Subject: Take-out robot for large moulding presses

Hello all,

Moulders with large injection presses are asking us for a side-entry Cartesian take-out robot. Today people climb in between the mould halves to fetch the part. We expect to sell 12 a year.

The robot stands on the floor beside the press. It goes in from the side, draws the moulding off the core along the press axis, comes out, and lays the part flat on a conveyor 2.5 m to either side of its own line. The tool needs 4.5 m of travel in and out, and only slender parts may enter for the last metre. It also needs 1.6 m along the press axis and 1.5 m of lift, with its lowest position no more than 1.6 m above the floor. We need 1.5 m/s in and out, and 1.2 m/s on the other two.

Payload is 35 kg at the tool plate, tool included. Taking it up may sag the tool by 7 mm at most. An adjustable vacuum tool for mouldings up to 12 kg comes with the robot.

The base must fit 6.0 x 3.3 m, and everything must pass under crane girders at 4.8 m. Without its cabinet it may weigh 2,100 kg, and it must uncouple from the cabinet for transport. Floors are up to 15 mm out of level. Sites have three-phase 230 V and 6 bar air. Halls are dusty, and the robot runs a cycle a minute, three shifts, for ten years.

In an emergency stop or power cut nothing may drop. Running into an end of travel at full speed must not wreck it. Setters want to read the lift position and the position along the press in inches, without power.

The build should cost about 60,000 euros without the cabinet. Our works welds, machines, cuts and folds sheet, and paints. Foundries, gear cutters, extruders, plastics moulders, grinders and the usual catalogue suppliers are within reach.

Regards,
Product management

---

**What the brief comes down to**

Five servo motions, a wrist flip and, still missing, a quarter-turn at the tool plate are needed. I set the strokes a tenth or more over the needs: traverse 3,960 mm, strip 1,803 (71 in), lift 1,676 (66 in), reach 1,219 (48 in). The column turns 90° each way and the wrist tips 90°.

Two cases size most of the structure:
- Full payload at full reach, with the tool plate 3,114 mm from the swivel axis.
- A full-speed run into an end stop.

My mass estimate has 1,085 kg moving on the traverse, 743 on the strip, 216 on the lift and 100 on the reach, payload included.

**Where each motion sits**

| Question | Taken | Dropped, and why |
|---|---|---|
| 4.5 m in and out | Long traverse plus a slim 1.2 m reach | One 4.5 m arm: the same tube would sag about 13 mm, against 7 allowed |
| Conveyors on both sides | Swivel under the column | Swivel at the wrist: the strip would need 5 m of travel instead of 1.6 |
| Mast | Two legs, the arm between them | Single mast: the arm hangs to one side and twists it |
| Traverse drive | Rack and pinion | Ball screw, 35 mm core, 4 m free: even with both ends clamped it whirls near 600 rpm, and 1.5 m/s on a 40 mm lead needs 2,250 |
| Lift | Motor plus air balancer | Motor alone: it would carry 2,120 N all the time, of 2,610 N rated |
| Structure | Welded sheet and tube | Castings: large patterns spread over 12 robots a year |

**A low beam that resists tipping**

The beam is two 100 x 350 x 4 tubes joined by ties and decks, 680 wide. Outriggers put the feet 1,350 mm either side of the centreline. The column's axis stays within 907 mm, so the robot stands by itself at rest; the floor anchors are for stops. Even with the arm out sideways and all 100 kg of the reach counted at the tool plate, 100 x 2.67 = 267 kg m tips it about the feet, against 643 x 0.44 + 342 x 1.35 = 745 without the beam.

With the strip at its end, the column stands 612 mm outside one traverse rail. The other rail is then pulled up: (743 x 0.612 − 342 x 0.29) x 9.81 / 0.58 = 6.0 kN. Plain rollers would lift off, so I use size 35 profile rails. Their blocks stand 520 mm apart along the beam.

The strip frame overhangs these rails by a metre each way. A flat cross in the first bay beyond each rail keeps it square, and a stay leads the traverse motor's thrust into a saddle.

**Sag at full reach**

The arm is a 100 x 140 x 10 aluminium tube. Its payload hangs 2,679 mm ahead of the front guide blocks: 343 x 2,679³ / (3 x 69,000 x 11.35 million) = 2.8 mm. With a 5 mm wall it would be 5.0. I estimate 5.5 mm for the whole robot.

On the lift carriage, a folded angle closes a box between the arm housing and the far rail, so that both rails share the arm's moment.

**Drives**

Needs are for 3 m/s² (swivel 3 rad/s²), friction and the slides' own rotors left out.

| Axis | Motor, gearbox | Needs | Rated / peak | Speed |
|---|---|---|---|---|
| Traverse | 3.5 kW, 5:1 | 3,260 N | 1,830 / 5,490 N | 1.8 m/s |
| Strip | 2 kW, 7:1 | 2,230 N | 1,320 / 3,960 N | 1.4 m/s |
| Swivel | 4 kW, 50:1 | 2,210 N m | 2,410 / 7,230 N m | 89°/s |
| Lift | 4 kW, 7:1 | 1,770 N | 2,610 / 7,830 N | 1.4 m/s |
| Reach | 750 W, 5:1 | 300 N | 350 / 1,050 N | 2.0 m/s |

The traverse and strip, and with its rotor perhaps the swivel, go above their rating only while they speed up and brake.

At 35:1 the swivel would reach 127°/s, and a stop would bring the reach blocks near their limit. At 50:1 the arm's stopping force is half that, (35/50)² = 0.49, and a 90° swing takes 1.5 s, only 0.1 s longer.

The balance cylinder gives 0.45 x π x 76.2² / 4 = 2,050 N. A rope over its sheave halves the force and doubles the stroke, so it carries about 1,000 N of the lift. It breathes into a 25 l receiver and uses no air.

The wrist's 80 mm cylinder gives 2,460 N x 62.5 mm = 153 N m at both ends of its swing. That holds 35 kg up to 0.44 m from the pivot at rest, and up to 0.34 m while the lift speeds up at 3 m/s², less the hand's own weight.

**Ends of travel**

Each servo axis passes a slowing flag or limit switch before it reaches hydraulic absorbers. Joules per stop, against capacity:
- traverse 1,900 of 4,000
- strip 800 of 1,500
- swivel 1,000 of about 3,700
- lift 400 of 700 below, 330 of 700 above
- reach 210 of 250

**Materials and processes for twelve a year**

Nothing needs a mould or a pattern. One drive plate serves three axes.

| Pieces | Material | Process and what it asks |
|---|---|---|
| Beam tubes, girders | S235 | Sawn and drilled |
| Ties, ribs, frame sides, braces | S235 | Laser-cut, flat |
| Outriggers, leg shells, trays | S235 | Laser-cut and folded; outrigger flanges stay at 280 to clear the brake's ram |
| Rail and rack pads | S235 flat | Welded on, then milled; lengths up to 2,440 for the mill |
| Turntable, carriage plate | S235, 25 thick | Laser-cut; ring seats milled after welding |
| Pinions | 42CrMo4 | Turned, hobbed, hardened, ground |
| Pivot shaft | 42CrMo4 | Turned, quenched and tempered, ground |
| Arm, crosshead, wrist, tool frame | 6061-T6 | Sawn, laser-cut or milled |
| Scales | 5052-H32 | Laser-engraved and cut |
| Sheave head | Acetal | Sawn and milled; slides in its tube |
| Board box | PA12 | Powder-printed |

Rails, blocks, racks, slewing ring, motors, gearboxes, absorbers, cylinders, chains and plugs are bought.

**Cables through a turning column**

Three chains serve the traverse, the strip and the arm. Inside the slewing ring the lines lie in a loose spiral of about one and a half turns, so they bend and do not twist. The lift's cables hang in a free loop. Four plugs on the middle outrigger part the robot from its cabinet, and a hatch behind them gives access.

**Building and servicing it**

1. Weld the beam, add the outriggers, mill its seats, paint, level and anchor.
2. Fit the traverse rails and blocks, and lower the strip frame on; then fit its drive, rails and blocks.
3. Join column, slewing ring and carriage from below, and lower them as one.
4. Run the lift carriage in from above, add the balancer, and close the portal with the crosshead.
5. Slide in the arm; add wrist, tool, chains and cables.

The traverse blocks are oiled automatically. The upper slides and the racks are greased by hand.

**Check against the brief**

| Target | Verdict |
|---|---|
| 4.5 m in and out, last metre slender | Met: 5,179 mm, of which 1,219 by the arm |
| 1.6 m along the press, 1.5 m lift | Met: 1,803 and 1,676 |
| Lowest position 1.6 m | Met: arm centreline at 1,440 |
| Speeds | Met by gearing: at least 1.8 and 1.4 m/s |
| Conveyors at 2.5 m | Met: 90° each way, and the tool pointing down stands 1.8 to 3.0 m from the column's axis |
| Part laid flat | Missed for a part held by a face that looks along the press axis: the wrist tips about that same axis, so the part stays upright. Met for one held by the face toward the robot. The tool plate needs a quarter-turn unit about the arm's length, carrying the cups sideways; its mass counts in the 35 kg, and its length in the 0.3 m from the wrist's pivot |
| 35 kg | Drives met while the payload's centre lies within 0.3 m of the wrist's pivot; whole robot to be tested |
| Sag 7 mm | To be tested; estimate 5.5 |
| Vacuum tool, 12 kg | To be tested; eight 50 mm cups on stalks that slide and swing |
| Base 6.0 x 3.3 m | Met: 5.38 x 2.92 m over the anchor lugs |
| 4.8 m height | Met: 4.27 m with the lift at its top |
| 2,100 kg | To be weighed; budget 1,600, piece-by-piece estimate 1,840 |
| Floor 15 mm out | Met: over 80 mm of stud is left above the nuts |
| 230 V, 6 bar | Met: 230 V motors, air regulated to 4.9 bar |
| Uncoupling | Met: four plugs |
| A cycle a minute | Met: all axes over their full strokes and back, one after another at the brief's speeds, take about 23 s |
| Dust, ten years | Dust to be tested; wipers and sealed boxes. Life not shown: three shifts make up to 60 x 24 x 3,650 = 5.3 million cycles, for which the welds' fatigue and the life of guides, gears and cables have to be worked out |
| Nothing drops | Lift met: its brake holds 20 x 7 / 0.032 = 4,375 N against 2,120. Grip missed if plant air fails too, else to be tested. Wrist to be tested: with plant air gone, its check valves keep 0.49 MPa in the cylinder, which gives 153 N m against 343 N x 0.3 m = 103 |
| Full-speed stops | Absorbers met with the drives cut. If the lift motor still pushes up at its peak, it adds 7,830 N x 0.025 m = 196 J. That would overload a single upper absorber, which has only 6% in hand; the two in the crosshead take 526 of 700 J. On the reach the same push leaves 6%, 210 + 1,050 x 0.025 = 236 of 250 J, so its moving mass must be weighed. Structure missed where the strip frame may yield, else to be tested |
| Inch scales | Met: every sixth inch has its figure, as with bare lines the setter would have to count. A pointer on the carriage reads 0 to 71 in along the press, and one on the lift 0 to 66 in |
| 60,000 euros | Not costed: bought parts and works hours have still to be priced; served by welded sheet, shared plates and catalogue parts |

Trade-offs I accept, save where a change is named:
- In a traverse stop with the strip at its end, the strip frame may yield locally. The foot studs are also near their limit.
- The reach blocks carry about half theirs in a swivel stop: under the turntable there is no room for longer absorbers, and the 50:1 gearbox makes up for them. Inspect all three after such a crash. The traverse needs longer-stroke absorbers, worked out for the usual margin, which take some of its spare travel.
- A stop leaves the air on so that the vacuum holds. If plant air fails too, check valves lock the wrist's cylinder and shut in the cups' vacuum; without them both would empty back through their supply. The cylinder is vented by hand before anyone works on the wrist. A leaking part is not covered, as the cups and their hoses hold little: how long it stays up has to be tested, and a vacuum store sized from that. The quarter-turn unit needs check valves of its own.
- One switch lead passes within 1 mm of a wrist cheek and could chafe through, so it has to be led clear before release, and the chains' end hinges need trying at extreme poses.
- The strip frame's block screws need an angle wrench.

The model that follows doesn't have the quarter-turn unit, the vacuum store and the traverse's longer absorbers yet. It can't be released until the part lies flat and stays up without plant air, and a full-speed crash leaves the robot sound.

design.py (build123d, millimetres) builds the pieces and their assembly, and ends with product, the parts list, where each made piece names the folder of its shop programs. Part 1 of 5:

FILE: design.py
"""Side-entry take-out robot: traverse X, strip S, swivel, lift Y, reach Z and a wrist flip."""

import functools
import itertools
import math

from build123d import *


# The robot works inside a fence with an interlocked gate, which is its only guard; fence, cabinet and floor anchors belong to the site.
# Every machine screw is set with medium thread locker, and every air or vacuum thread with sealant. Sawn and laser-cut edges are dressed 0.3 by hand before coating.

STROKES, TRIP, OVERTRAVEL = ((3960, 1705), (1803, 341.5), (1676, 727), (1219, 15)), 1, 5
BRAKING = (400, 250, 150, 250)  # so far before each end a flag passes the home switch, and an axis that isn't slowing there is stopped
X_RANGE, S_RANGE, Y_RANGE, Z_RANGE = [(-behind - OVERTRAVEL, length - behind + OVERTRAVEL) for length, behind in STROKES]
SWIVEL_TRIP, SWIVEL_RANGE = 90.5, (-93, 93)  # it works to 90 each way
FLIP, FLIP_TRAVEL = 25, 90
PAYLOAD = 35  # kg at the tool plate

# Fasteners: coarse pitch, clearance hole, cap head, counterbore, hexagon key
PITCH = {3: 0.5, 4: 0.7, 5: 0.8, 6: 1, 8: 1.25, 10: 1.5, 12: 1.75, 16: 2, 24: 3}
CORE = {3: 2.5, 4: 3.3, 5: 4.2, 6: 5, 8: 6.8, 10: 8.5, 12: 10.2, 16: 14, 24: 21}
CLEAR = {3: 3.4, 4: 4.5, 5: 5.5, 6: 6.6, 8: 9, 10: 11, 12: 13.5, 16: 17.5, 24: 25}
HEAD = {3: 5.5, 4: 7, 5: 8.5, 6: 10, 8: 13, 10: 16, 12: 18}
SINK = {5: 9.5, 6: 11, 8: 14, 10: 18, 12: 20}
KEY = {3: 2.5, 4: 3, 5: 4, 6: 5, 8: 6, 10: 8, 12: 10, 16: 14}
SKIN, SHEET, PLATE, PAD = 3, 4, 12, 12
PLAY, LEAD_IN = 0.04, 0.5
WASHERS = {5: (5.3, 15, 2), 8: (8.4, 21, 4)}  # DIN 7349
EARTH_WASHER = (6.4, 11, 0.7)  # DIN 6798 A, pressed flat; the paint is scraped off under each earth terminal
STRIP_W, STRIP_T = 20, 8  # tapped strips behind thin sheet

# Profile rails and blocks, ISO 12090: rail width, height, screw, counterbore depth, screw pitch; block width, length, height, screw, hole pattern
GUIDES = {35: (34, 29, 8, 12, 80, 100, 112, 48, 10, (62, 82)),
          30: (28, 26, 8, 12, 80, 60, 97, 45, 8, (40, 40)),
          25: (23, 22, 6, 9, 60, 48, 84, 40, 6, (35, 35)),
          20: (20, 17.5, 5, 8.5, 60, 44, 77, 30, 5, (36, 32))}
BLOCK_THREAD, OIL_NIPPLE = {35: 18, 30: 10, 25: 8, 20: 6}, (6, 7, 38)  # depth of the blocks' threads; thread, depth and height of the port in a traverse block's end cap
# Every rail, rack and block lies on a seat that is milled after welding; rails and racks are pushed against its shoulder
SEAT_CUT, SEAT_PLAY, CUTTER, GROOVE_CUTTER = 2, 0.15, 20, 16
MILL_L = 2440  # the pads come in lengths that the mill takes, and beam and frame are moved along its table
RISER_T, SHIM_T = 8, 3  # the shims are picked to suit the gap between the legs

# Racks and pinions, 20 degrees
MODULE, BACKLASH = 2, 0.1
RACK_W, RACK_BACK, RACK_HOLE, RACK_HOLE_TEETH = 24, 22, 14, 20
X_RACK, S_RACK, Y_RACK, Z_RACK = 664, 320, 284, 212  # teeth; the traverse rack is two matched lengths drawn as one
# module, teeth, bore, key width, hub diameter, hub's start, teeth's start and end from the gearbox face, set screw and its height
PINIONS = {"traverse": (2, 43, 25, 8, 44, 6, 30, 55, 6, 20), "slide": (2, 32, 25, 8, 44, 6, 30, 55, 6, 20),
           "reach": (2, 32, 20, 6, 38, 5, 22, 46, 5, 17), "swivel": (6, 26, 55, 16, 90, 7, 38, 76, 8, 31)}
KEYWAY = {20: (12.5, 12.8), 25: (15.5, 15.8), 55: (31.5, 31.8)}  # DIN 6885: top of the key and of the hub's keyway, from the axis
END_WASHERS, END_PLAY = {20: (6, 16, 28, 5), 25: (10, 25, 35, 7), 55: (12, 30, 70, 10)}, 0.5  # they clamp each pinion to its shaft's shoulder: screw and its length, diameter, thickness

# Servo motors: flange, pilot, bolt circle, screw, shaft and its length, body length, cap length
MOTORS = {"4 kW": (130, 110, 145, 8, 28, 55, 275, 75), "3.5 kW": (176, 114.3, 200, 12, 35, 79, 137, 75),
          "2 kW": (130, 110, 145, 8, 22, 45, 140, 75), "750 W": (80, 70, 90, 5, 19, 35, 105, 75)}
# Rated N m and rpm, N m of the spring-applied brake, grams
RATINGS = {"4 kW": (12.7, 3000, 20, 17000), "3.5 kW": (16.7, 2000, 44, 22000), "2 kW": (6.4, 3000, 12, 9200), "750 W": (2.4, 3000, 4.5, 3400)}
OVERLOAD, EFFICIENCY, BRAKE_L, ENCODER_L = 3, 0.94, 35, 30
PLUG_ELBOW = (25, -11)  # the lift motor has angled plugs, so that its leads clear the carriage
# Planetary gearboxes: body, pilot, bolt circle, screw, length
GEARBOXES = {"large": (115, 80, 100, 10, 140), "small": (80, 60, 70, 6, 110)}
RATIO = {"X": 5, "S": 7, "Swivel": 50, "Y": 7, "Z": 5}
SWIVEL_FLANGE, SWIVEL_PILOT, SWIVEL_BOLTS, SWIVEL_BOX_L, SWIVEL_FLANGE_T = 230, 170, 190, 435, 16
DRIVE_PLATE_W, DRIVE_PLATE_TAIL, DRIVE_HOLES = 130, 150, [(x, y) for x in (100, 135) for y in (-45, 45)]
Z_PLATE, Z_PLATE_HOLES, Z_PINS = (140, 110), (116, 80), [(-58, 12), (58, 12)]
SETTING_HOLE, DRIVE_PIN, DRIVE_PINS = {5: 8, 8: 12}, 8, [(117.5, -45), (117.5, 45)]  # once the backlash is set, the welded mount is drilled for the pins through the drive plate

# Beam, from the floor under its middle; the rear half mirrors the front half
BEAM_Y, BEAM_L, BEAM_W, BEAM_TOP = 165, 5370, 680, 430
TUBE_W, TUBE_H, TUBE_WALL = 100, 350, 4  # each rail pad lies midway between its tube's webs
BEAM_PORTS, BEAM_PORT_D = (-85, 0, 85), 70
DECK_T, DECK_PORT = 2, (170, 270, 15)
MIDDLE_TIE, TIE_T, TIE_WINDOW, BEAM_END_T = 1260, 5, (390, 240, 60), 4  # the other ties continue the outriggers' sides
OUTRIGGER_L, OUTRIGGER_W, OUTRIGGER_TOP, OUTRIGGER_TIP, OUTRIGGER_KNEE = 1057, 330, 390, 215, 560
OUTRIGGER_ROOT = 280  # a deeper flange would meet the ram of the press brake
STIFFENER, SOLE_WINDOW, SOLE_WINDOW_X, FOOT_WEB = (TUBE_H, 40, 6), (330, 200), 765, (200, 6)
OUTRIGGER_PITCH, OUTRIGGER_WINDOW = (BEAM_L - OUTRIGGER_W) / 2 - STIFFENER[2], (120, 100)
FOOT_AT, BOSS_D, BOSS_L, BOSS_THREAD, FOOT_H, ANCHOR_X = 1010, 60, 270, 45, 500, 85
X_GAUGE, X_RAIL_L, X_RAIL_MID, X_PAD_W, RACK_PAD_W = BEAM_W - TUBE_W, 2440, 110, 70, 30
X_RACK_X, X_DRIVE_Y, X_BLOCK_Y = -205, -120, 260
POST_W, POST_H, POST_T, POST_HOLE, POST_REACH = 70, 88, 25, 53, 210  # the absorbers stand in line with the saddles
POST_SOLE_L, POST_SOLE_ROOM = 130, 5  # the decks are notched round the soles
# Hydraulic shock absorbers: thread, length, body, stroke, joules in a stop, lock nut and its thickness. All but the lift's have their plungers drawn fixed
# At full speed and load, rotors included, X brings 1900 J to two of them, S 800 J to two, the swivel at full reach 1000 J to two, Y 400 J to two below and 330 J to two above, and Z 210 J to two.
BUFFERS = {"large": (45, 246, 145, 75, 2000, 57, 10), "long": (36, 189, 108, 50, 750, 45, 7),
           "short": (36, 108, 83, 25, 350, 45, 7), "small": (20, 120, 80, 25, 125, 25, 6)}
BUFFER_PITCH = 1.5
# The lift presses its absorbers in over the last 20 of its stroke, and their noses are its dead stops: plunger, piston and its length, rod guide
PLUNGER_D, PLUNGER_PISTON, PLUNGER_GUIDE = 12, (20, 10), 25
FLAG, SWITCH_GAP, SWITCH_L, SWITCH_PITCH = (40, 16), 2, 60, 22

# Services on the middle outrigger, along it and below its top; plugs of size Han 24 B
PLUGS, PLUG_Z, PLUG_HOLES, PLUG_CUTOUT = (72, 200, 328, 456), -135, (32, 130), (35, 112)
FILTER_AT, REGULATOR_AT, OILER_AT, OILER_VALVE_AT = (600, -177), (730, -177), (915, -150), (1026, -177)
AIR_SCREW_Z, AIR_PORT_D, OIL_PORT, EARTH_X = 23, 26, (915, -130), 136
AIR_HOLES, OILER_VALVE_HOLES = [[(side * x, AIR_SCREW_Z) for side in (-1, 1)] for x in (42, 16)]
SHELF, SHELF_T, OILER_FOOT, OILER_FOOT_T, OILER_HOLES = (170, 215, 115), 5, -140, 25, [(-72, 204), (72, 204)]
HATCH, HATCH_AT, HATCH_WINDOW, HATCH_WINDOWS = (430, 175, 2), (265, 120), (170, 120, 20), (-115, 115)  # in the face behind the plugs
HATCH_SCREWS, HATCH_ROWS = (-200, -100, 0, 100, 200), (-75, 75)

# Strip frame, from the lower edge of its sides
FRAME_Z, FRAME_L, FRAME_W, FRAME_H, FRAME_TIP, FRAME_FLAT, SIDE_T, END_T = 460, 2600, 650, 485, 275, 660, 5, 10
FRAME_IN, FRAME_HALF = FRAME_W - 2 * SIDE_T, FRAME_L / 2 - END_T
EAR_TOP, EAR_IN, EAR_ROOT = 545, 222, 200
GIRDER_W, GIRDER_H, GIRDER_TOP = 100, 150, 470
SADDLE_W, SADDLE_T, SADDLE_SEAT, RIB_T, OUTER_RIB_X, OUTER_RIB_H = 110, 15, 116, 6, 800, 180
BRACE_W, BRACE_T, BRACE_Z, BRACE_END_R, SNIPE = 40, 6, 290, 60, 8  # the snipes clear the ribs' seams
MOUNT_X, MOUNT_W, X_SWITCH_Y, OIL_BLOCK_AT, STAY, STAY_Y = -45, 70, 150, (0, 0), (180, 80, 8), 80
S_GAUGE, S_RAIL_L, S_PAD_W, S_BLOCK_X, S_RACK_MID = 580, 1280, 40, 210, 200
S_BUFFER_Y, S_BUFFER_Z = 238, 500
FRAME_PORT, FRAME_PORT_Z = (170, 26, 10), 304
S_SCALE, S_SCALE_AT, Y_SCALE, SCALE_T, TICK, TICK_W, TICK_DEPTH = (2230, 28), (-30, 432), (2080, 40), 1.5, 25.4, 0.6, 0.3
# The scales' digits: width (they are twice as high), where a figure begins from its long tick, and the strokes of 0 to 9: top, upper left and right, middle, lower left and right, bottom
FIGURE, S_FIGURES, Y_FIGURES = 5, (2.5, -6.5), (-7.5, -16)
DIGITS = ("1110111", "0010010", "1011101", "1011011", "0111010", "1101011", "1101111", "1010010", "1111111", "1111011")
POINTER_W, POINTER_GAP, POINTER_IN, Y_POINTER_AHEAD = 20, 3, 6, 12  # off the scale, in over its edge, and ahead of the near leg
FRAME_BOX, FRAME_BOX_AT = (180, 200, 170), (1175, 350)

# Cable chains: pitch, width, height, wall, screw, screw spacing
CHAINS = {"wide": (85, 170, 70, 8, 6, 28), "flat": (67, 170, 40, 6, 6, 28), "slim": (67, 56, 40, 6, 5, 24)}
CHAIN_FOOT, CHAIN_BAR, CHAIN_FOLD, CHAIN_BACK, END_FOLD = 4, 4, 55, 1, 75  # the links butt when straight, so that a run carries itself
X_CHAIN_X, X_CHAIN_Y, X_CHAIN = 115, -290, (15, 6, 11)  # links lying, hinges in the bend, links above
S_CHAIN_X, S_CHAIN_Y, S_CHAIN = -250, 440, (12, 6, 3)  # behind the far girder
ARM_CHAIN_Y, ARM_CHAIN_TAIL, ARM_CHAIN_LINKS, ARM_CHAIN_BEND = -5, -1140, 37, 52
BRACKET_L, BRACKET_W, BRACKET_H, HOOD_L, HOOD_W = 295, 190, 80, 255, 440
TRAY_FROM, TRAY_L, TRAY_W, TRAY_H, TRAY_T, TRAY_Z = -1290, 2100, 230, 40, 2, 135
TOW_W, TOW_L, TOW_T, TOW_Y = 60, 212, 6, 329

# The lines: their diameters, and how they lie side by side in the traverse chain, the strip chain, the two layers of the swivel's spiral and the lift's hanging loop
LINES = {"X power": 14, "S power": 12, "Swivel power": 16, "Y power": 16, "Z power": 8, "X encoder": 8, "S encoder": 8, "Y encoder": 8, "Z encoder": 8, "encoders": 14,
         "signals": 10, "lift signals": 8, "S switch-1": 4, "S switch-2": 4, "S switch-3": 4, "earth": 5, "air": 12, "balance air": 8, "oil": 4}
X_LINES = ("X power", "X encoder", "oil", "Swivel power", "Y power", "encoders", "air", "Z power", "balance air", "S power", "S encoder", "signals", "earth")
SPIRAL_LINES = (("Swivel power", "Y power", "encoders"), ("air", "signals", "Z power", "balance air"))
S_LINES = (*SPIRAL_LINES[0], *SPIRAL_LINES[1], "S power", "S encoder", "S switch-1", "S switch-2", "S switch-3", "earth")
LIFT_LINES, LINE_GAP = ("Y power", "Y encoder", "earth", "lift signals", "Z power", "Z encoder"), 1.3
LOOP_PITCH, CLAMP_W, CLAMP_H = 18, 30, 28
# Inside the slewing ring the lines stand on edge in a loose spiral, tied to a post on the carriage and to a hub under the turntable; it winds up and opens as the column turns
SPIRAL_TIES, SPIRAL_RADII, CABLE_POST_R, CABLE_HUB = (240, 810), (208, 118), 181, (190, 48)

# Strip carriage, from its underside on the swivel axis
SWIVEL_X, CARRIAGE_T, CARRIAGE_SINK = -560, 25, 12
CARRIAGE_DRAINS = [(220, 0), (-150, 160), (0, -220)]  # they also hold the plate on the mill
CARRIAGE_PORT, CARRIAGE_PORT_AT, GUARD, GUARD_T, GUARD_AT = (66, 230, 25), (198, 205), (150, 24, 120), 2, (-68, 205)  # the port by radius and angle
CARRIAGE_OUTLINE = [(-315, -385), (225, -385), (310, -130), (310, 130), (225, 385), (-315, 385)]
STRIKER = (25, 30, 50)
SWIVEL_STOP_ANGLE, SWIVEL_STOP_R, SWIVEL_DOG = 115, 380, (100, 25, 45)
SWIVEL_POST, SWIVEL_POST_REACH, SWIVEL_POST_HOLES = (125, 50, 30), 104, [(-30, 25), (30, 25)]
SWIVEL_LEAF_T, SWIVEL_LEAF_H, SWIVEL_LEAF_SCREW = 4, 25, (0, 42)  # the leaf that locks a post's absorbers
FRAME_EARTH, CARRIAGE_EARTH, LIFT_EARTH = (950, 280), (25, -185), (-120, -200)  # on the far side, the hanger and the front web
S_DRIVE_X, S_DRIVE_Z, HANGER_X, HANGER_W, HANGER_H, S_SWITCH_X, S_SWITCH_Z = 200, -70, 76, 108, 210, 44, -169
# Slewing ring 640 x 472 x 56 with outside teeth, series 20 0544: 28 blind M12 in the geared ring, 32 holes through the inner ring
RING_TEETH, RING_BORE, RING_RACE, RING_H, RING_PART_H, RING_OUTER_BOLTS, RING_INNER_BOLTS = 105, 472, 544, 56, 44.5, 585, 505
RING_OUTER_ANGLES, RING_INNER_ANGLES = [[(k + 0.5) * 360 / count for k in range(count)] for count in (28, 32)]
RING_THREAD, RING_SEAT, GEAR_SEAT, INNER_SEAT = 22, 1, (530, 644), (470, RING_RACE + 0.1)  # both seats are milled after welding

# Column, from the top of the turntable
TURNTABLE_T, TURNTABLE_R = 25, 335
TURNTABLE_OUTLINE = [(-435, -240), (-20, -355), (530, -135), (530, 135), (-20, 355), (-435, 240)]
TURNTABLE_PORT, TURNTABLE_PORT_X, SWIVEL_SWITCH_R = (180, 40, 15), -90, 70
# Each leg is a weldment of its own, milled lying on its back, then pinned and screwed to the turntable from below
LEG_H, LEG_FRONT, LEG_FOOT, LEG_TOP, LEG_T, LEG_SKIN, LEG_PLATE_T, NEAR_LEG, FAR_LEG = 2125, 215, 440, 200, 110, 4, 5, 133, -315
LEG_SOLE_T, LEG_SCREWS, LEG_SINK, LEG_PINS, LEG_PIN_L, LEG_PIN_HOLE = 15, [(x, y) for x in (-30, 30) for y in (-160, 0, 160)], 13, [(0, -120), (0, 120)], 30, 8.5
LEG_WINDOW, LEG_WINDOWS = (60, 80, 15), (-60, 60)  # through sole and turntable
LEG_CAP_HOLES, LEG_PORT_D, LEG_VENT_D, LEG_VENTS = (56, 140), 50, 12, ((100, LEG_H - 50), (30, 320))  # in the near leg's side and back
CROSSHEAD, CROSSHEAD_PLAY, CROSSHEAD_SINK, CROSSHEAD_PORT = (190, 60), 2, 12, (60, 2)  # a solid bar let into the legs' tops; its cable port with chamfer, and its screws
CROSSHEAD_RELIEF, CHAIN_POCKET = (130, 32), (60, 70, 18)  # below for the arm at the top of the lift, above for the chain's end link
DIAPHRAGM_Z, LIFT_LOOP_Y, LOOP_ARM_W, LOOP_ARM_T, LOOP_ARM_END = 1060, 535, 50, 10, 620
LOOP_ARM_FROM, LOOP_ARM_Z, LIFT_ARM_X, LIFT_ARM_Z = 100, 1090, -230, -255
Y_RAIL_Y, Y_RAIL_L, Y_RAIL_MID, Y_PAD, Y_RACK_MID, Y_BAR_W = 140, 2060, 1033, (40, 10), 915, 35
CAM_BLOCK, CAM_BLOCK_Y, CAM_BLOCK_HOLES = (125, 46), 88, (70, 26)
RECEIVER, RECEIVER_AT, RECEIVER_FEET, RECEIVER_HOLES, RECEIVER_ARM = (206, 830), (300, 200), (420, 690), (-40, 40), (160, 355)
COLUMN_BOX, COLUMN_BOX_AT, COLUMN_EARTH_Y = (220, 300, 100), (76, 420), -85

# Lift carriage and arm, from the arm's centre line on the swivel axis
ARM_HEIGHT = 1070
HOUSING_W, HOUSING_REAR, HOUSING_NOSE, HOUSING_TOP, HOUSING_LOW, CARRIAGE_LOW, FLOOR_T = 170, -1050, 480, 75, -140, -335, 10
HOUSING_WAIST, WAIST_FROM, FAR_WAIST = 35, 0, (-280, 230)  # both sides are cut down where they pass under the crosshead
SKIRT = [(-330, HOUSING_LOW), (-330, -265), (-190, CARRIAGE_LOW), (HOUSING_NOSE, CARRIAGE_LOW), (HOUSING_NOSE, -8), (350, -8), (350, HOUSING_WAIST), (WAIST_FROM, HOUSING_WAIST), (WAIST_FROM, HOUSING_TOP)]
Y_BLOCKS, Y_DRIVE, WEB_Y, WEB_T, SLIDE_PLATE_FROM, MOTOR_WEB_FROM, Y_BUFFER_X = (-290, -5), (-246, -10, -270), 175, 10, 66, -176, ((-120, -72), (-120, -168))
Y_SWITCHES = [(103, -180), (81, -155), (103, -155)]
WEB_EDGE, WEB_PORT_D, WEB_PORTS, BUFFER_PAD, TORSION_BOX = -275, 56, [(0, -185), (-205, -185)], (40, 40, 6), (95, 90)
# Balance cylinder, 3 in bore: its rod stands on the turntable, and a rope over the sheave on its barrel carries the lift at twice the stroke
BALANCE_AT, BALANCE_D, BALANCE_BORE, BALANCE_STROKE, BALANCE_Z, BALANCE_ROD_L = (-133, -172), 80, 76.2, 850, 695, 1250
BALANCE_PISTON, BALANCE_COVER, BALANCE_STUD = 40, 35, 32
SHEAVE_D, SHEAVE_W, SHEAVE_RACE, SHEAVE_Z, SHEAVE_HEAD, SHEAVE_FLOOR, SHEAVE_PIN, ROPE_D, ROPE_WAY, ROPE_STUD = 102, 20, 27, 92, (110, 130), 35, (20, 100), 4, 10, (6, 12)
# The white tube on the lift carriage guides the sheave head, and shuts in sheave and rope: diameter, wall, top
BALANCE_TUBE, BALANCE_PLATE_T, BAND, BAND_Z, GREASE_D, GREASE_ANGLES = (115, 2, 1110), 6, (8, 1.5), 360, 6, (-125, -58)
BALANCE_FLANGE, BALANCE_BOLTS, SPIGOT, SPIGOT_PLAY, GREASE_AT, MAST, MAST_AT = 136, 112, 5, 0.4, (30, -84), (30, 2), (-190, -80)
ARM_W, ARM_H, ARM_WALL, ARM_TAIL, ARM_TIP, ARM_STEP = 100, 140, 10, -1160, 1280, 200
Z_GAUGE, Z_RAIL_L, Z_BLOCKS, Z_POCKET, Z_RACK_MID, Z_DRIVE = 60, 1690, (125, 435), (110, 3), -295, (300, -90)
Z_SWITCH_Y, Z_SWITCH_Z, ARM_PORT_Y, ARM_PORT_D = 440, 15, 990, 28
DOG, DOG_Y, DOG_Z, DOG_SCREWS, DOG_SINK, Z_BUFFERS = (56, 44, 22), -880, -48, [(-18, 0), (0, 0), (18, 0)], 9, (-13, 13)
STOP_POST, STOP_SCREWS = (27, 50, 85), [(y, z) for y in (-15, 15) for z in (12, 77)]
DUCT, DUCT_Y, DUCT_SCREWS, DUCT_SEAM = (30, 100, 3, 710), -685, (-280, 0, 280), (-25, 4, 1)  # the seam's height, width and depth
TAIL_BOX, TAIL_BOX_AT, SPLITTER_AT = (110, 120, 110), (-18, -970), (-410, -175)
VALVES_AT, VALVE_HOLES, VACUUM_FILTER_AT = (870, 15), [(-80, -30), (80, -30)], (720, 40)
IO_BOX, IO_BOX_AT, IO_WALL, IO_FLOOR, IO_LID_T = (175, 70, 36), (1125, 28), 4, 4, 3
IO_SCREWS, IO_LID_HOLES, IO_GLANDS, IO_GLAND_Z = [(-30, 0), (30, 0)], (165, 60), (-13, 13), 23
BOARD, BOARD_HOLES, BOARD_LIFT = (136, 56, 1.6), (126, 46), 6

# Wrist, from its pivot
PIVOT_Y, ARM_FLANGE, WRIST_BASE, CHEEK_T = 1790, (110, 170, 15), (110, 115, 25), 15
WRIST_BOLTS, CHEEK_SCREWS, CHEEK_WINDOWS, CHEEK_WINDOW_D = (44, 86), (-22, 0, 22), (-280, -210, -140), 36
CHEEK_DOWEL, CHEEK_DOWELS, DOWEL_SLOT, PIN_GRIP, PIN_PLAY, PLASTIC_GRIP = (8, 30), (-45, 45), 2, 0.03, 0.03, 0.1  # a cheek's second dowel lies in a slot
# ISO 15552, bore 80: centre trunnion 110 across its shoulders with pins 20 x 20; rod eye ISO 8139 with a bore of 20
TRUNNION_Y, TRUNNION_D, TRUNNION_BUSH, CRANK_PIN = -355, 20, 23, (20, 100)
FLIP_BORE, FLIP_STROKE, FLIP_PISTON, FLIP_COVER, FLIP_TAIL, FLIP_SQUARE, AIR_PRESSURE = 80, 125, 38, 45, 100, 93, 0.49  # MPa
BEARING, BEARING_SEAT, JOURNAL_D = (20, 42, 12), 41.988, 20.012  # 6004 in N7, on m5
PIVOT_D, PIVOT_GRIP, SHOULDER_R = 25, 0.06, 0.5  # the knuckles are warmed to 120 C and pressed on
KNUCKLE_T, KNUCKLE_FACE, KNUCKLE_SCREWS, KNUCKLE_TOP, KNUCKLE_LOW, KNUCKLE_GAP = 25, 105, (-25, 25), 30, -98, 1
TOOL_PLATE, TOOL_PLATE_T, TOOL_BOLTS, TOOL_DOWELS, DOWEL_TIGHT, DOWEL_FREE = 120, 15, 96, [(0, -50), (20, 50)], 5.97, 6.05  # one dowel is offset, so that a tool fits one way

# Tooling for mouldings up to 12 kg, from the tool plate's face
ADAPTER_T, STANDOFF, STANDOFF_L, STANDOFF_CORES, STANDOFF_HOLLOW = 10, 80, 75, 40, [(28, 0), (0, 28), (-28, 0), (0, -28)]
# A frame of round tubes in slit clamps, so that every stalk slides along it, swings about it and draws in and out; tubes by diameter, wall and length
BACK_PLATE, DISTRIBUTORS, TOOL_BAR, TOOL_BAR_X, TOOL_BAR_Z, CROSS_BAR, CROSS_BAR_Y = (230, 240, 8), (-70, 70), (25, 3, 580), 75, 22, (20, 3, 220), 265
CROSS_CLAMP, CLAMP_OFFSET, FOOT_CLAMP, FOOT_CLAMP_Y, FOOT_CLAMP_SCREWS = (30, 35), 30, (34, 36, 40), 90, [(24, -9), (24, 9)]
CLAMP_EAR, CLAMP_SCREW, CLAMP_SLIT, CLAMP_PLAY = 18, 9, 2, 0.1  # ear and screw from the bore's wall
STALK_D, STALK_BORE, STALK_THREAD, STALKS, STALK_REAR, STALK_L, LONG_STALK_L, FITTING_THREAD = 20, 8, 12, (140, 220), -25, 160, 460, 17

# Sizes that follow
X, Y, Z = Vector(1, 0, 0), Vector(0, 1, 0), Vector(0, 0, 1)
BOTH, CUT, LOW = (-1, 1), Mode.SUBTRACT, (Align.CENTER, Align.CENTER, Align.MIN)
TOOTH = math.pi * MODULE
SEAT = PAD - SEAT_CUT
X_SEAT, DECK_TOP = BEAM_TOP + SEAT, BEAM_TOP + DECK_T
SADDLE_Z = X_SEAT + GUIDES[35][7] - SEAT_CUT - FRAME_Z
OUTRIGGER_TIE = (OUTRIGGER_W + STIFFENER[2]) / 2
TIES = [side * y for side in BOTH for y in (OUTRIGGER_TIE, MIDDLE_TIE, OUTRIGGER_PITCH - OUTRIGGER_TIE)]
POST_SOLES = [(side * X_GAUGE / 2, X_RAIL_MID + end * (X_RAIL_L + POST_SOLE_L / 2)) for end in BOTH for side in BOTH]
RACK_REACH = PINIONS["slide"][7] + 1  # from a gearbox's face to its rack's seat
X_DRIVE_X = X_RACK_X + MODULE * PINIONS["traverse"][1] / 2
PINION_R = MODULE * PINIONS["slide"][1] / 2
GIRDER_IN = FRAME_IN / 2 - GIRDER_W
SWIVEL_DRIVE_X = PINIONS["swivel"][0] * (RING_TEETH + PINIONS["swivel"][1]) / 2
CROSSHEAD_Z, CROSSHEAD_Y = LEG_H - CROSSHEAD[1], LEG_FRONT - LEG_TOP / 2
ARM_CHAIN_Z = LEG_H - CHAIN_POCKET[2] + CHAIN_FOOT + CHAINS["slim"][2] / 2
LEG_ROOM = LEG_T - LEG_PLATE_T - LEG_SKIN
LEG_MIDDLES = (FAR_LEG - LEG_PLATE_T - LEG_ROOM / 2, NEAR_LEG + LEG_PLATE_T + LEG_ROOM / 2)
BALANCE_L, BALANCE_SEAT_TOP = BALANCE_STROKE + BALANCE_PISTON + 2 * BALANCE_COVER, HOUSING_WAIST + WEB_T
HOUSING_IN = HOUSING_W / 2 - SIDE_T
Z_SEAT = SEAT_CUT - ARM_H / 2
FLOOR_TOP = Z_SEAT - GUIDES[20][7] + Z_POCKET[1]
FLOOR_LOW = FLOOR_TOP - FLOOR_T
Y_SEATS = (FAR_LEG + Y_PAD[1] - SEAT_CUT, NEAR_LEG - Y_PAD[1] + SEAT_CUT)
SLIDE_PLATE_X = Y_SEATS[0] + GUIDES[25][7] + SHIM_T
CARRIAGE_Z = GIRDER_TOP + SEAT + GUIDES[30][7] + RISER_T
S_POINTER_L = CARRIAGE_Z - S_SCALE_AT[1] - S_SCALE[1] / 2 + POINTER_IN
Y_BUFFERS, Y_TOP_BUFFERS = [[(x, WEB_Y + WEB_T / 2) for x in pair] for pair in Y_BUFFER_X]  # in the turntable, and in the crosshead
WEB_LOW, WEB_TOP = WEB_EDGE - BUFFER_PAD[2], LEG_H - BUFFERS["short"][2] - ARM_HEIGHT - Y_RANGE[1]
STOP_POSTS = [DOG_Y + end + side * (DOG[0] / 2 + BUFFERS["small"][1] - STOP_POST[1] / 2) for side, end in zip(BOTH, Z_RANGE)]
ROPE_ENDS = [(BALANCE_AT[0], BALANCE_AT[1] + side * SHEAVE_D / 2) for side in BOTH]  # on the turntable, and on the lift
LANES = (-SWITCH_PITCH, 0, SWITCH_PITCH)  # overtravel, home and slowing, overtravel
# Each flag's lane, and the travel at which its middle is under the switch
X_TRIPS, S_TRIPS, Y_TRIPS, Z_TRIPS = [[(0, -behind - TRIP - flag / 2), (1, braking - behind - flag / 2), (1, 0), (1, length - behind - braking + flag / 2), (2, length - behind + TRIP + flag / 2)]
                                      for (length, behind), braking, flag in zip(STROKES, BRAKING, 3 * [FLAG[0]] + [HEAD[8]])]
Z_FLAGS = [(Z_SWITCH_Y - travel, Z_SWITCH_Z + LANES[k]) for k, travel in Z_TRIPS]
X_SWITCHES, S_SWITCHES, Z_SWITCHES = [(x, X_SWITCH_Y) for x in LANES], [(S_SWITCH_X - HANGER_X, S_SWITCH_Z + z) for z in LANES], [(Z_SWITCH_Y, Z_SWITCH_Z + z) for z in LANES]
SWIVEL_SWITCHES = [180 + k * (SWIVEL_TRIP + math.degrees(math.asin(FLAG[1] / 2 / SWIVEL_SWITCH_R))) for k in (-1, 0, 1)]
WRIST_REAR = ARM_TIP + ARM_FLANGE[2] - PIVOT_Y
KNUCKLE_X = WRIST_BASE[0] / 2 - KNUCKLE_GAP - KNUCKLE_T / 2
# The trunnions lie on the chord of the crank's swing, so the whole stroke is the flip, with the same lever at both ends
CRANK_R, CRANK_LEVER = [FLIP_STROKE / 2 / ratio(math.radians(FLIP_TRAVEL / 2)) for ratio in (math.sin, math.tan)]
CRANK_ANGLE = math.radians(FLIP_TRAVEL / 2) + math.asin(CRANK_LEVER / TRUNNION_Y)
CRANK = (CRANK_R * math.sin(CRANK_ANGLE), -CRANK_R * math.cos(CRANK_ANGLE))
ROD_L = math.sqrt(TRUNNION_Y ** 2 - CRANK_LEVER ** 2) - FLIP_STROKE / 2 + FLIP_TAIL - FLIP_COVER


# Features

def at(x=0, y=0, z=0, up=Z, along=None):
    """A place whose own Z points up and whose own X points along."""
    return Plane((x, y, z), x_dir=(Y if abs(up.X) > 0.9 else X) if along is None else along, z_dir=up).location


def grid(dx, dy, x=0, y=0):
    return [(x + i * dx / 2, y + j * dy / 2) for i in BOTH for j in BOTH]


def circle_of(d, angles=(45, 135, 225, 315)):
    return [(d / 2 * math.cos(math.radians(a)), d / 2 * math.sin(math.radians(a))) for a in angles]


def row(length, pitch, middles=(0,)):
    count = int((length - 30) // pitch) + 1
    return [middle + (k - (count - 1) / 2) * pitch for middle in middles for k in range(count)]


def rail_holes(size, length):
    return row(length, GUIDES[size][4])


def rack_holes(teeth):
    length, pitch = teeth * TOOTH, RACK_HOLE_TEETH * TOOTH
    return row(length, pitch) if length < MILL_L else row(length / 2, pitch, (-length / 4, length / 4))


def box_holes(size, x=0, y=0):
    return [(x + side * (size[0] / 2 + 10), y - size[1] / 4) for side in BOTH]


def clamp_screws():
    return [(0, side * (LOOP_PITCH * len(LIFT_LINES) / 2 + 6)) for side in BOTH]


def loop_lane(line):
    return LOOP_PITCH * (LIFT_LINES.index(line) - (len(LIFT_LINES) - 1) / 2)


def lane(lines, line):
    """How far a line lies from the middle of its row."""
    widths, k = [LINES[name] + LINE_GAP for name in lines], lines.index(line)
    return sum(widths[:k]) + (widths[k] - sum(widths)) / 2


def block(x0, x1, y0, y1, z0, z1, mode=Mode.ADD):
    with Locations(((x0 + x1) / 2, (y0 + y1) / 2, z0)):
        Box(x1 - x0, y1 - y0, z1 - z0, align=LOW, mode=mode)


def rounds(d, z0, z1, spots=((0, 0),), on=Pos(), mode=Mode.ADD):
    with Locations(*[on * Pos(x, y, z0) for x, y in spots]):
        Cylinder(d / 2, z1 - z0, align=LOW, mode=mode)


def holes(d, z0, z1, spots=((0, 0),), on=Pos()):
    rounds(d, z0, z1, spots, on, CUT)


def tapped(d, depth, spots, on):
    """Blind threads below the face on, drilled three pitches deeper."""
    holes(d, -depth, 0, spots, on)
    holes(CORE[d], -depth - 3 * PITCH[d], 0, spots, on)


def countersunk(d, thickness, spots):
    with Locations(*[(x, y, thickness) for x, y in spots]):
        CounterSinkHole(CLEAR[d] / 2, 1.12 * d, thickness, 90)  # ISO 10642


def slab(w, h, r, z0, z1, x=0, y=0, mode=Mode.ADD):
    with BuildSketch(Plane.XY.offset(z0)) as outline:
        with Locations((x, y)):
            RectangleRounded(w, h, r) if r else Rectangle(w, h)
    extrude(outline.sketch, z1 - z0, mode=mode)


def prism(points, z0, z1, r=0, plane=Plane.XY, mode=Mode.ADD):
    with BuildSketch(plane.offset(z0)) as outline:
        Polygon(*points, align=None)
        if r:
            fillet(outline.vertices(), r)
    extrude(outline.sketch, z1 - z0, dir=plane.z_dir, mode=mode)


def hexagon(flats, z0, z1, on=Pos(), mode=Mode.ADD):
    with BuildSketch(Plane(on).offset(z0)) as outline:
        RegularPolygon(flats / 2, 6, major_radius=False)
    extrude(outline.sketch, z1 - z0, mode=mode)


def turned(*profile, mode=Mode.ADD):
    """A body of revolution about Z from (radius, height) corners."""
    with BuildSketch(Plane.XZ) as section:
        Polygon(*profile, align=None)
    revolve(section.sketch, Axis.Z, mode=mode)


def ring_seat(inside, outside, z):
    turned((inside / 2, z), (outside / 2, z), (outside / 2, z + RING_SEAT), (inside / 2, z + RING_SEAT), mode=CUT)


def tube(w, h, wall, r, x0, x1):
    """A hollow section along X."""
    with BuildSketch(Plane.YZ.offset(x0)) as section:
        RectangleRounded(w, h, r) if r else Rectangle(w, h)
        RectangleRounded(w - 2 * wall, h - 2 * wall, r - wall, mode=CUT) if r > wall else Rectangle(w - 2 * wall, h - 2 * wall, mode=CUT)
    extrude(section.sketch, x1 - x0)


def channel(w, h, length, t=SHEET):
    """A folded channel along X, its back on Z = 0 and its flanges reaching to h."""
    with BuildSketch(Plane.YZ) as section:
        with Locations((0, h)):
            RectangleRounded(w, 2 * abs(h), 2 * t)
            RectangleRounded(w - 2 * t, 2 * abs(h) - 2 * t, t, mode=CUT)
        with Locations((0, 2 * h)):
            Rectangle(w, 2 * abs(h), mode=CUT)
    extrude(section.sketch, length)


def gear(module, teeth, z0, z1):
    """Involute teeth, one of them centred on +X."""
    pitch = module * teeth / 2
    base, root, tip = pitch * math.cos(math.radians(20)), pitch - 1.25 * module, pitch + module

    def involute(r):
        angle = math.acos(min(base / r, 1))
        return math.tan(angle) - angle

    def point(r, k, side, flare=0):
        half = (math.pi * module / 2 - BACKLASH) / (2 * pitch) + involute(pitch) - involute(max(r, start)) + flare * module / r
        return circle_of(2 * r, [360 * k / teeth + side * math.degrees(half)])[0]

    start = max(base, root + 0.45 * module)
    with BuildSketch(Plane.XY.offset(z0)) as outline:
        with BuildLine(mode=Mode.PRIVATE) as tooth:
            for side in BOTH:
                ThreePointArc(point(start, 0, side), point(pitch, 0, side), point(tip, 0, side))
                ThreePointArc(point(root, 0, side, 0.33), point(root + 0.12 * module, 0, side, 0.13), point(start, 0, side))
            ThreePointArc(point(tip, 0, -1), (tip, 0), point(tip, 0, 1))
            Line(point(root, 0, 1, 0.33), point(root, 1, -1, 0.33))
        add(Face(Wire([edge.rotate(Axis.Z, 360 * k / teeth) for k in range(teeth) for edge in tooth.edges()])))
    extrude(outline.sketch, z1 - z0, dir=Z)


# The beam

def make_beam_tube():
    with BuildPart() as p:
        tube(TUBE_W, TUBE_H, TUBE_WALL, 2 * TUBE_WALL, -BEAM_L / 2, BEAM_L / 2)
        holes(BEAM_PORT_D, -TUBE_W, TUBE_W, [(x, 0) for x in BEAM_PORTS], at(up=Y))
    return p.part


def make_beam_tie():
    with BuildPart() as p:
        slab(BEAM_W - 2 * TUBE_W, TUBE_H, 0, 0, TIE_T)
        slab(*TIE_WINDOW, 0, TIE_T, mode=CUT)
    return p.part


def make_beam_end():
    with BuildPart() as p:
        slab(BEAM_W, TUBE_H, 2 * TUBE_WALL, 0, BEAM_END_T)
    return p.part


def deck(start, end):
    """Between the rail pads, and round the rack pads and the posts' soles."""
    half, rack = (X_GAUGE - X_PAD_W) / 2, round(X_RACK * TOOTH / 2)
    with BuildPart() as p:
        block(-half, half, start, end, 0, DECK_T)
        block(-half, X_RACK_X, -rack, rack, 0, DECK_T, CUT)
        for spot in POST_SOLES:
            slab(TUBE_W + 2 * POST_SOLE_ROOM, POST_SOLE_L + 2 * POST_SOLE_ROOM, 0, 0, DECK_T, *spot, CUT)
    return p.part


def make_deck():
    return deck(OUTRIGGER_TIE, BEAM_L / 2)


def make_chain_deck():
    pitch, _, _, _, screw, spacing = CHAINS["wide"]
    with BuildPart() as p:
        add(deck(-BEAM_L / 2, OUTRIGGER_TIE))
        holes(CLEAR[screw], 0, DECK_T, [(X_CHAIN_X + side * spacing / 2, X_CHAIN_Y + pitch / 2 - BEAM_Y) for side in BOTH])
        slab(*DECK_PORT, 0, DECK_T, X_CHAIN_X, 0, CUT)
    return p.part


def pad(length, edges, seat, thickness, screw, spots):
    """Flat bar under a rail or rack, its milled seat on Z = 0."""
    with BuildPart() as p:
        block(-length / 2, length / 2, *edges, SEAT_CUT - thickness, SEAT_CUT)
        block(-length / 2, length / 2, *seat, 0, SEAT_CUT, CUT)
        holes(screw, -thickness, 0, spots)
    return p.part


def rail_pad(size, length, width):
    return pad(length, (-width / 2, width / 2), (-GUIDES[size][0] / 2, width / 2), PAD, GUIDES[size][2], [(x, 0) for x in rail_holes(size, length)])


def rack_pad(teeth, back, front=0):
    return pad(round(teeth * TOOTH), (back, front), (-RACK_BACK, front), PAD, 6, [(x, -RACK_HOLE) for x in rack_holes(teeth)])


def strip(*threads):
    """Flat bar welded behind thin sheet, with its threads as (size, place along it)."""
    places = [x for _, x in threads]
    with BuildPart() as p:
        block(min(places) - STRIP_W / 2, max(places) + STRIP_W / 2, -STRIP_W / 2, STRIP_W / 2, 0, STRIP_T)
        for screw, x in threads:
            holes(screw, 0, STRIP_T, [(x, 0)])
    return p.part


def make_chain_strip():
    screw, spacing = CHAINS["wide"][4:]
    return strip(*[(screw, side * spacing / 2) for side in BOTH])


def make_plug_strip():
    return strip((6, EARTH_X), *[(4, x + side * PLUG_HOLES[0] / 2) for x in PLUGS for side in BOTH])


def air_group():
    return (FILTER_AT, AIR_HOLES), (REGULATOR_AT, AIR_HOLES), (OILER_VALVE_AT, OILER_VALVE_HOLES)


def make_air_strip():
    return strip(*[(5, spot[0] + x) for spot, pattern in air_group() for x, _ in pattern])


def make_hatch_strip():
    return strip(*[(6, x) for x in HATCH_SCREWS])


def hatch_screws():
    return [(x, y) for x in HATCH_SCREWS for y in HATCH_ROWS]


def make_hatch():
    with BuildPart() as p:
        slab(*HATCH[:2], 8, 0, HATCH[2])
        holes(CLEAR[6], 0, HATCH[2], hatch_screws())
    return p.part


def make_box_strip():
    return strip((6, COLUMN_EARTH_Y), *[(5, y) for y, _ in box_holes(COLUMN_BOX, *COLUMN_BOX_AT)])


def bar(length, width, height):
    with BuildPart() as p:
        Box(length, width, height, align=LOW)
    return p.part


def make_post_sole():
    """As wide as the beam's tube: flare welds, filled flush along both of the tube's corners, lead a stop into its webs."""
    return bar(TUBE_W, POST_SOLE_L, PAD)


def make_stiffener():
    """As high as the beam's tube: flare welds, filled flush round both of the tube's corners, lead an outrigger's side into its flanges."""
    return bar(*STIFFENER)


def make_x_rail_pad():
    return rail_pad(35, X_RAIL_L, X_PAD_W)


def make_x_rack_pad():
    return rack_pad(X_RACK // 2, (X_PAD_W - X_GAUGE) / 2 - X_RACK_X)


def make_buffer_post():
    with BuildPart() as p:
        slab(POST_W, POST_H, 0, 0, POST_T, 0, POST_H / 2)
        fillet(p.edges().filter_by(Axis.Z).group_by(Axis.Y)[-1], 15)
        holes(BUFFERS["large"][0] + 1, 0, POST_T, [(0, POST_HOLE)])
    return p.part


def make_switch_flag():
    return bar(*FLAG, PAD)


def make_outrigger():
    with BuildPart() as p:
        channel(OUTRIGGER_W, -OUTRIGGER_ROOT, OUTRIGGER_L, SKIN)
        prism([(0, -OUTRIGGER_ROOT), (OUTRIGGER_L, -OUTRIGGER_ROOT), (OUTRIGGER_L, -OUTRIGGER_TIP), (OUTRIGGER_KNEE, -OUTRIGGER_TIP)],
              -OUTRIGGER_W, OUTRIGGER_W, plane=Plane.XZ, mode=CUT)
        holes(26, -SKIN, 0, [(FOOT_AT, 0)])
    return p.part


def make_service_outrigger():
    face, back = at(0, -OUTRIGGER_W / 2, 0, -Y), at(0, OUTRIGGER_W / 2, 0, Y) * Pos(*HATCH_AT)
    with BuildPart() as p:
        add(make_outrigger())
        for x in PLUGS:
            prism([grid(*PLUG_CUTOUT, x, PLUG_Z)[k] for k in (0, 2, 3, 1)], -SKIN, 0, 3, Plane(face), CUT)
            holes(CLEAR[4], -SKIN, 0, grid(*PLUG_HOLES, x, PLUG_Z), face)
        for spot, pattern in air_group():
            holes(CLEAR[5], -SKIN, 0, pattern, face * Pos(*spot))
            holes(AIR_PORT_D, -SKIN, 0, [spot], face)
        holes(12, -SKIN, 0, [OIL_PORT], face)
        holes(CLEAR[6], -SKIN, 0, [(EARTH_X, PLUG_Z - PLUG_HOLES[1] / 2)], face)
        for x in HATCH_WINDOWS:
            prism([grid(*HATCH_WINDOW[:2], x)[k] for k in (0, 2, 3, 1)], -SKIN, 0, HATCH_WINDOW[2], Plane(back), CUT)
        holes(CLEAR[6], -SKIN, 0, hatch_screws(), back)
    return p.part


def make_oiler_shelf():
    """Its upright leg is at -Y."""
    w, depth, h = SHELF
    with BuildPart() as p:
        channel(2 * depth, h, w, SHELF_T)
        split(bisect_by=Plane.XZ)
        holes(5, 0, SHELF_T, [(w / 2 + x, out - depth) for x, out in OILER_HOLES])
    return p.part


def make_outrigger_sole():
    slope = math.atan2(OUTRIGGER_ROOT - OUTRIGGER_TIP, OUTRIGGER_KNEE)
    root = (1, math.tan(slope) - OUTRIGGER_ROOT)
    with BuildPart() as p:
        with BuildSketch(Plane.XZ) as section:
            Polygon(root, (OUTRIGGER_KNEE, -OUTRIGGER_TIP), (OUTRIGGER_L, -OUTRIGGER_TIP), (OUTRIGGER_L, SKIN - OUTRIGGER_TIP),
                    (OUTRIGGER_KNEE - SKIN * math.tan(slope / 2), SKIN - OUTRIGGER_TIP),
                    (root[0] - SKIN * math.sin(slope), root[1] + SKIN * math.cos(slope)), align=None)
            fillet(section.vertices().sort_by_distance((OUTRIGGER_KNEE, -OUTRIGGER_TIP, 0))[0], SKIN)
            fillet(section.vertices().sort_by_distance((OUTRIGGER_KNEE, SKIN - OUTRIGGER_TIP, 0))[0], 2 * SKIN)
        extrude(amount=OUTRIGGER_W / 2 - SKIN, both=True)
        holes(BOSS_D + 0.2, -OUTRIGGER_ROOT, 0, [(FOOT_AT, 0)])
        slab(*SOLE_WINDOW, 40, -OUTRIGGER_ROOT, 0, SOLE_WINDOW_X, 0, CUT)
    return p.part

def make_outrigger_cap():
    with BuildPart() as p:
        slab(OUTRIGGER_W, OUTRIGGER_TIP, 0, 0, SKIN, 0, -OUTRIGGER_TIP / 2)
        fillet(p.edges().filter_by(Axis.Z).group_by(Axis.Y)[-1], 2 * SKIN)
        slab(*OUTRIGGER_WINDOW, 8, 0, SKIN, 0, -OUTRIGGER_TIP / 2, CUT)
    return p.part


def make_foot_boss():
    with BuildPart() as p:
        rounds(BOSS_D, 0, BOSS_L)
        holes(24, 0, BOSS_THREAD)
        holes(CLEAR[24], BOSS_THREAD, BOSS_L)
    return p.part


def make_foot_web():
    """Stands between a foot's boss and the outrigger's cap, which takes the load to the sides."""
    with BuildPart() as p:
        slab(FOOT_WEB[0], OUTRIGGER_L - FOOT_AT - BOSS_D / 2, 0, 0, FOOT_WEB[1])
    return p.part


# The strip frame

def make_frame_side():
    with BuildPart() as p:
        prism([(-FRAME_HALF, FRAME_H), (-FRAME_HALF, FRAME_TIP), (-FRAME_FLAT / 2, 0), (FRAME_FLAT / 2, 0), (FRAME_HALF, FRAME_TIP), (FRAME_HALF, FRAME_H)], 0, SIDE_T)
        for x0, x1, height in ((-X_GAUGE / 2 - 25, X_RACK_X + 14, 16), (X_CHAIN_X, X_GAUGE / 2 + 25, 16), (X_CHAIN_X - 97, X_CHAIN_X + 97, 60)):
            slab(x1 - x0, 2 * height, 5, 0, SIDE_T, (x0 + x1) / 2, 0, CUT)  # ways for the rails, the rack and the chain
        slab(*FRAME_PORT, 0, SIDE_T, X_CHAIN_X, FRAME_PORT_Z, CUT)
    return p.part


def make_frame_far_side():
    with BuildPart() as p:
        add(make_frame_side())
        holes(5, 0, SIDE_T, box_holes(FRAME_BOX, *FRAME_BOX_AT))
        holes(6, 0, SIDE_T, [FRAME_EARTH])
    return p.part


def make_frame_end():
    half = [(FRAME_W / 2, FRAME_TIP), (FRAME_W / 2, EAR_TOP), (EAR_IN, EAR_TOP), (EAR_ROOT, FRAME_H + 5)]
    with BuildPart() as p:
        prism(half + [(-y, z) for y, z in reversed(half)], 0, END_T, 5)
        holes(BUFFERS["long"][0], 0, END_T, [(side * S_BUFFER_Y, S_BUFFER_Z) for side in BOTH])
    return p.part


def make_girder():
    with BuildPart() as p:
        tube(GIRDER_W, GIRDER_H, SHEET, 2 * SHEET, -FRAME_HALF, FRAME_HALF)
        holes(6, -GIRDER_H, 0)  # vent
    return p.part


def rib(height):
    with BuildPart() as p:
        slab(FRAME_IN, height, 0, 0, RIB_T, 0, -height / 2)
        slab(2 * GIRDER_IN - 20, 40, 10, 0, RIB_T, mode=CUT)
        slab(2 * GIRDER_IN - 60, height - 120, 25, 0, RIB_T, 0, -height / 2 - 10, CUT)
    return p.part


def make_saddle_rib():
    return rib(GIRDER_TOP - GIRDER_H - SADDLE_Z - SADDLE_T)


def make_outer_rib():
    return rib(OUTER_RIB_H)


def make_frame_brace():
    """A cross between a saddle rib and an outer rib, which keeps the frame square."""
    bay = OUTER_RIB_X - X_GAUGE / 2 - RIB_T
    corners = grid(bay, FRAME_IN)
    with BuildPart() as p:
        with BuildSketch() as outline:
            for side in BOTH:
                Rectangle(math.hypot(bay, FRAME_IN), BRACE_W, rotation=side * math.degrees(math.atan2(FRAME_IN, bay)))
            with Locations(*corners):
                Circle(BRACE_END_R)
            fillet(outline.vertices(), BRACE_W / 2)
            Rectangle(bay, FRAME_IN, mode=Mode.INTERSECT)
        extrude(amount=BRACE_T)
        holes(2 * SNIPE, 0, BRACE_T, corners)
    return p.part


def make_saddle():
    with BuildPart() as p:
        slab(FRAME_IN, SADDLE_W, 0, 0, SADDLE_T)
        holes(CLEAR[10], 0, SADDLE_T, [spot for side in BOTH for spot in grid(*GUIDES[35][9], side * X_BLOCK_Y)])
        for side in BOTH:
            slab(SADDLE_SEAT, SADDLE_W, 0, 0, SEAT_CUT, side * X_BLOCK_Y, 0, CUT)
    return p.part


def on_mount(axis, spots):
    """Places on a drive plate, as they lie on the piece that carries it."""
    x0, y0, way = {"X": (X_DRIVE_X - MOUNT_X, X_DRIVE_Y, 1), "S": (S_DRIVE_X - HANGER_X, S_DRIVE_Z, -1), "Y": (Y_DRIVE[0], Y_DRIVE[2], 1)}[axis]
    return [(x0 + way * x, y0 + y) for x, y in spots]


def drive_seat(axis):
    holes(8, 0, PLATE, on_mount(axis, DRIVE_HOLES))
    holes(DRIVE_PIN, 0, PLATE, on_mount(axis, DRIVE_PINS))


def make_x_drive_mount():
    with BuildPart() as p:
        slab(MOUNT_W, FRAME_IN, 0, 0, PLATE)
        drive_seat("X")
        holes(12, 0, PLATE, X_SWITCHES)
        holes(8, 0, PLATE, [OIL_BLOCK_AT])
    return p.part


def make_mount_stay():
    """Leads the traverse drive's thrust from its mount into a saddle."""
    return bar(*STAY)


def gearbox_seat(size):
    """The bore for a gearbox's pilot, with its lead-in and four screw holes."""
    _, pilot, bolts, screw, _ = GEARBOXES[size]
    turned((0, 0), (pilot / 2 + LEAD_IN, 0), (pilot / 2, LEAD_IN), (pilot / 2, PLATE), (0, PLATE), mode=CUT)
    holes(CLEAR[screw], 0, PLATE, circle_of(bolts))


def make_drive_plate():
    with BuildPart() as p:
        slab(DRIVE_PLATE_W / 2 + DRIVE_PLATE_TAIL, DRIVE_PLATE_W, 8, 0, PLATE, (DRIVE_PLATE_TAIL - DRIVE_PLATE_W / 2) / 2)
        gearbox_seat("large")
        holes(SETTING_HOLE[8], 0, PLATE, DRIVE_HOLES)  # their play sets the backlash
        holes(DRIVE_PIN, 0, PLATE, DRIVE_PINS)
    return p.part


def make_z_drive_plate():
    with BuildPart() as p:
        slab(*Z_PLATE, 8, 0, PLATE)
        gearbox_seat("small")
        holes(SETTING_HOLE[5], 0, PLATE, grid(*Z_PLATE_HOLES))
        holes(DRIVE_PIN, 0, PLATE, Z_PINS)
    return p.part


def make_s_rail_pad():
    return rail_pad(30, S_RAIL_L, S_PAD_W)


def make_s_rack_pad():
    return rack_pad(S_RACK, -RACK_PAD_W)


def bracket_link():
    """How far out on its bracket the traverse chain is screwed."""
    return -FRAME_W / 2 - (X_CHAIN_Y + (X_CHAIN[2] - X_CHAIN[0] + 0.5) * CHAINS["wide"][0])


def make_chain_bracket():
    screw, spacing = CHAINS["wide"][4:]
    with BuildPart() as p:
        channel(BRACKET_W, BRACKET_H, BRACKET_L)
        holes(CLEAR[screw], 0, SHEET, [(bracket_link(), side * spacing / 2) for side in BOTH])
    return p.part


def make_chain_hood():
    with BuildPart() as p:
        prism([(0, -HOOD_W / 2), (HOOD_L, -BRACKET_W / 2), (HOOD_L, BRACKET_W / 2), (0, HOOD_W / 2)], 0, SHEET, 3)
    return p.part


def make_cable_tray():
    pitch, _, _, _, screw, spacing = CHAINS["flat"]
    with BuildPart() as p:
        channel(TRAY_W, TRAY_H, TRAY_L, TRAY_T)
        holes(CLEAR[screw], 0, TRAY_T, [(S_CHAIN_X + pitch / 2 - TRAY_FROM, side * spacing / 2) for side in BOTH])
    return p.part


def figure(number):
    """The strokes of a figure, from the middle of its left side: place along, place up, and whether the stroke is upright."""
    spots = [(1, 2), (0, 1), (2, 1), (1, 0), (0, -1), (2, -1), (1, -2)]
    return [((x / 2 + 1.4 * n) * FIGURE, y / 2 * FIGURE, k % 3 > 0)
            for n, digit in enumerate(str(number)) for k, (x, y) in enumerate(spots) if DIGITS[int(digit)][k] == "1"]


def rule(length, width, x0, y0, turn=0):
    """An inch scale, every sixth tick long and with its figure. Turned by 90, it is read standing and counts from its other end."""
    ticks = row(length, TICK)[::-1 if turn else 1]
    with BuildPart() as p:
        slab(length, width, 0, 0, SCALE_T)
        with BuildSketch(Plane.XY.offset(SCALE_T)):
            for k, x in enumerate(ticks):
                with Locations((x, width / 2 - 2)):
                    Rectangle(TICK_W, width * (0.4 if k % 6 else 0.7), align=(Align.CENTER, Align.MAX))
            for upright in (False, True):
                with Locations(*[(x + x0 - v, y0 + u) if turn else (x + x0 + u, y0 + v)
                                 for k, x in enumerate(ticks) if k % 6 == 0 for u, v, stands in figure(k) if stands == upright]):
                    Rectangle(FIGURE - 2 * TICK_W, TICK_W, rotation=turn + 90 * upright)
        extrude(amount=-TICK_DEPTH, mode=CUT)
    return p.part


def make_s_scale():
    return rule(*S_SCALE, *S_FIGURES)


def make_y_scale():
    return rule(*Y_SCALE, *Y_FIGURES, 90)


def make_s_pointer():
    """Hangs from the strip carriage over the frame's scale, its point down."""
    with BuildPart() as p:
        Box(POINTER_W, SHEET, S_POINTER_L, align=LOW)
        chamfer(p.edges().filter_by(Axis.Y).group_by(Axis.Z)[0], (POINTER_W - 1) / 2)
    return p.part


def make_y_pointer():
    """Reaches from the lift carriage round the near leg to its scale. Its pointed leg is at -Y."""
    reach = NEAR_LEG + LEG_T + SCALE_T + POINTER_GAP + SHEET - HOUSING_W / 2
    with BuildPart() as p:
        channel(2 * reach, Y_POINTER_AHEAD + 2 * SKIN + POINTER_IN, POINTER_W)
        split(bisect_by=Plane.XZ)
        chamfer(p.edges().filter_by(Axis.Y).group_by(Axis.Z)[-1], (POINTER_W - 1) / 2)
    return p.part


# The strip carriage

def strip_block_holes():
    return [spot for x, y in grid(2 * S_BLOCK_X, S_GAUGE) for spot in grid(*GUIDES[30][9], x, y)]


def carriage_port():
    return Rot(0, 0, CARRIAGE_PORT_AT[1]) * Pos(CARRIAGE_PORT_AT[0], 0)


def make_carriage_plate():
    bolts = circle_of(RING_OUTER_BOLTS, RING_OUTER_ANGLES)
    with BuildPart() as p:
        prism(CARRIAGE_OUTLINE, 0, CARRIAGE_T, 25)
        prism([grid(*CARRIAGE_PORT[:2])[k] for k in (0, 2, 3, 1)], 0, CARRIAGE_T, CARRIAGE_PORT[2], Plane(carriage_port()), CUT)
        ring_seat(*GEAR_SEAT, CARRIAGE_T - RING_SEAT)
        holes(CLEAR[8], 0, CARRIAGE_T, strip_block_holes() + CARRIAGE_DRAINS)
        holes(SINK[8], CARRIAGE_T - CARRIAGE_SINK, CARRIAGE_T, strip_block_holes())  # swivelling the turntable uncovers each in turn
        holes(CLEAR[12], 0, CARRIAGE_T, bolts)
        holes(SINK[12], 0, CARRIAGE_SINK, bolts)
    return p.part


def make_swivel_post():
    """A slit across both threads leaves a leaf in front; a screw draws it back, and so locks the absorbers. The fillet weld is left out under them."""
    w, h, t = SWIVEL_POST
    with BuildPart() as p:
        slab(w, h, 0, 0, t, 0, h / 2)
        holes(BUFFERS["large"][0], 0, t, SWIVEL_POST_HOLES)
        block(-w / 2, w / 2, h - SWIVEL_LEAF_H, h, SWIVEL_LEAF_T, SWIVEL_LEAF_T + CLAMP_SLIT, CUT)
        holes(CLEAR[6], 0, SWIVEL_LEAF_T, [SWIVEL_LEAF_SCREW])
        holes(6, 0, t, [SWIVEL_LEAF_SCREW])
    return p.part


def make_striker():
    return bar(*STRIKER)


def packer(size, thickness):
    """A plate that lies on a guide block."""
    w, length, _, screw, pattern = GUIDES[size][5:]
    with BuildPart() as p:
        slab(round(0.74 * length), w, 3, 0, thickness)
        holes(CLEAR[screw], 0, thickness, grid(*pattern))
    return p.part
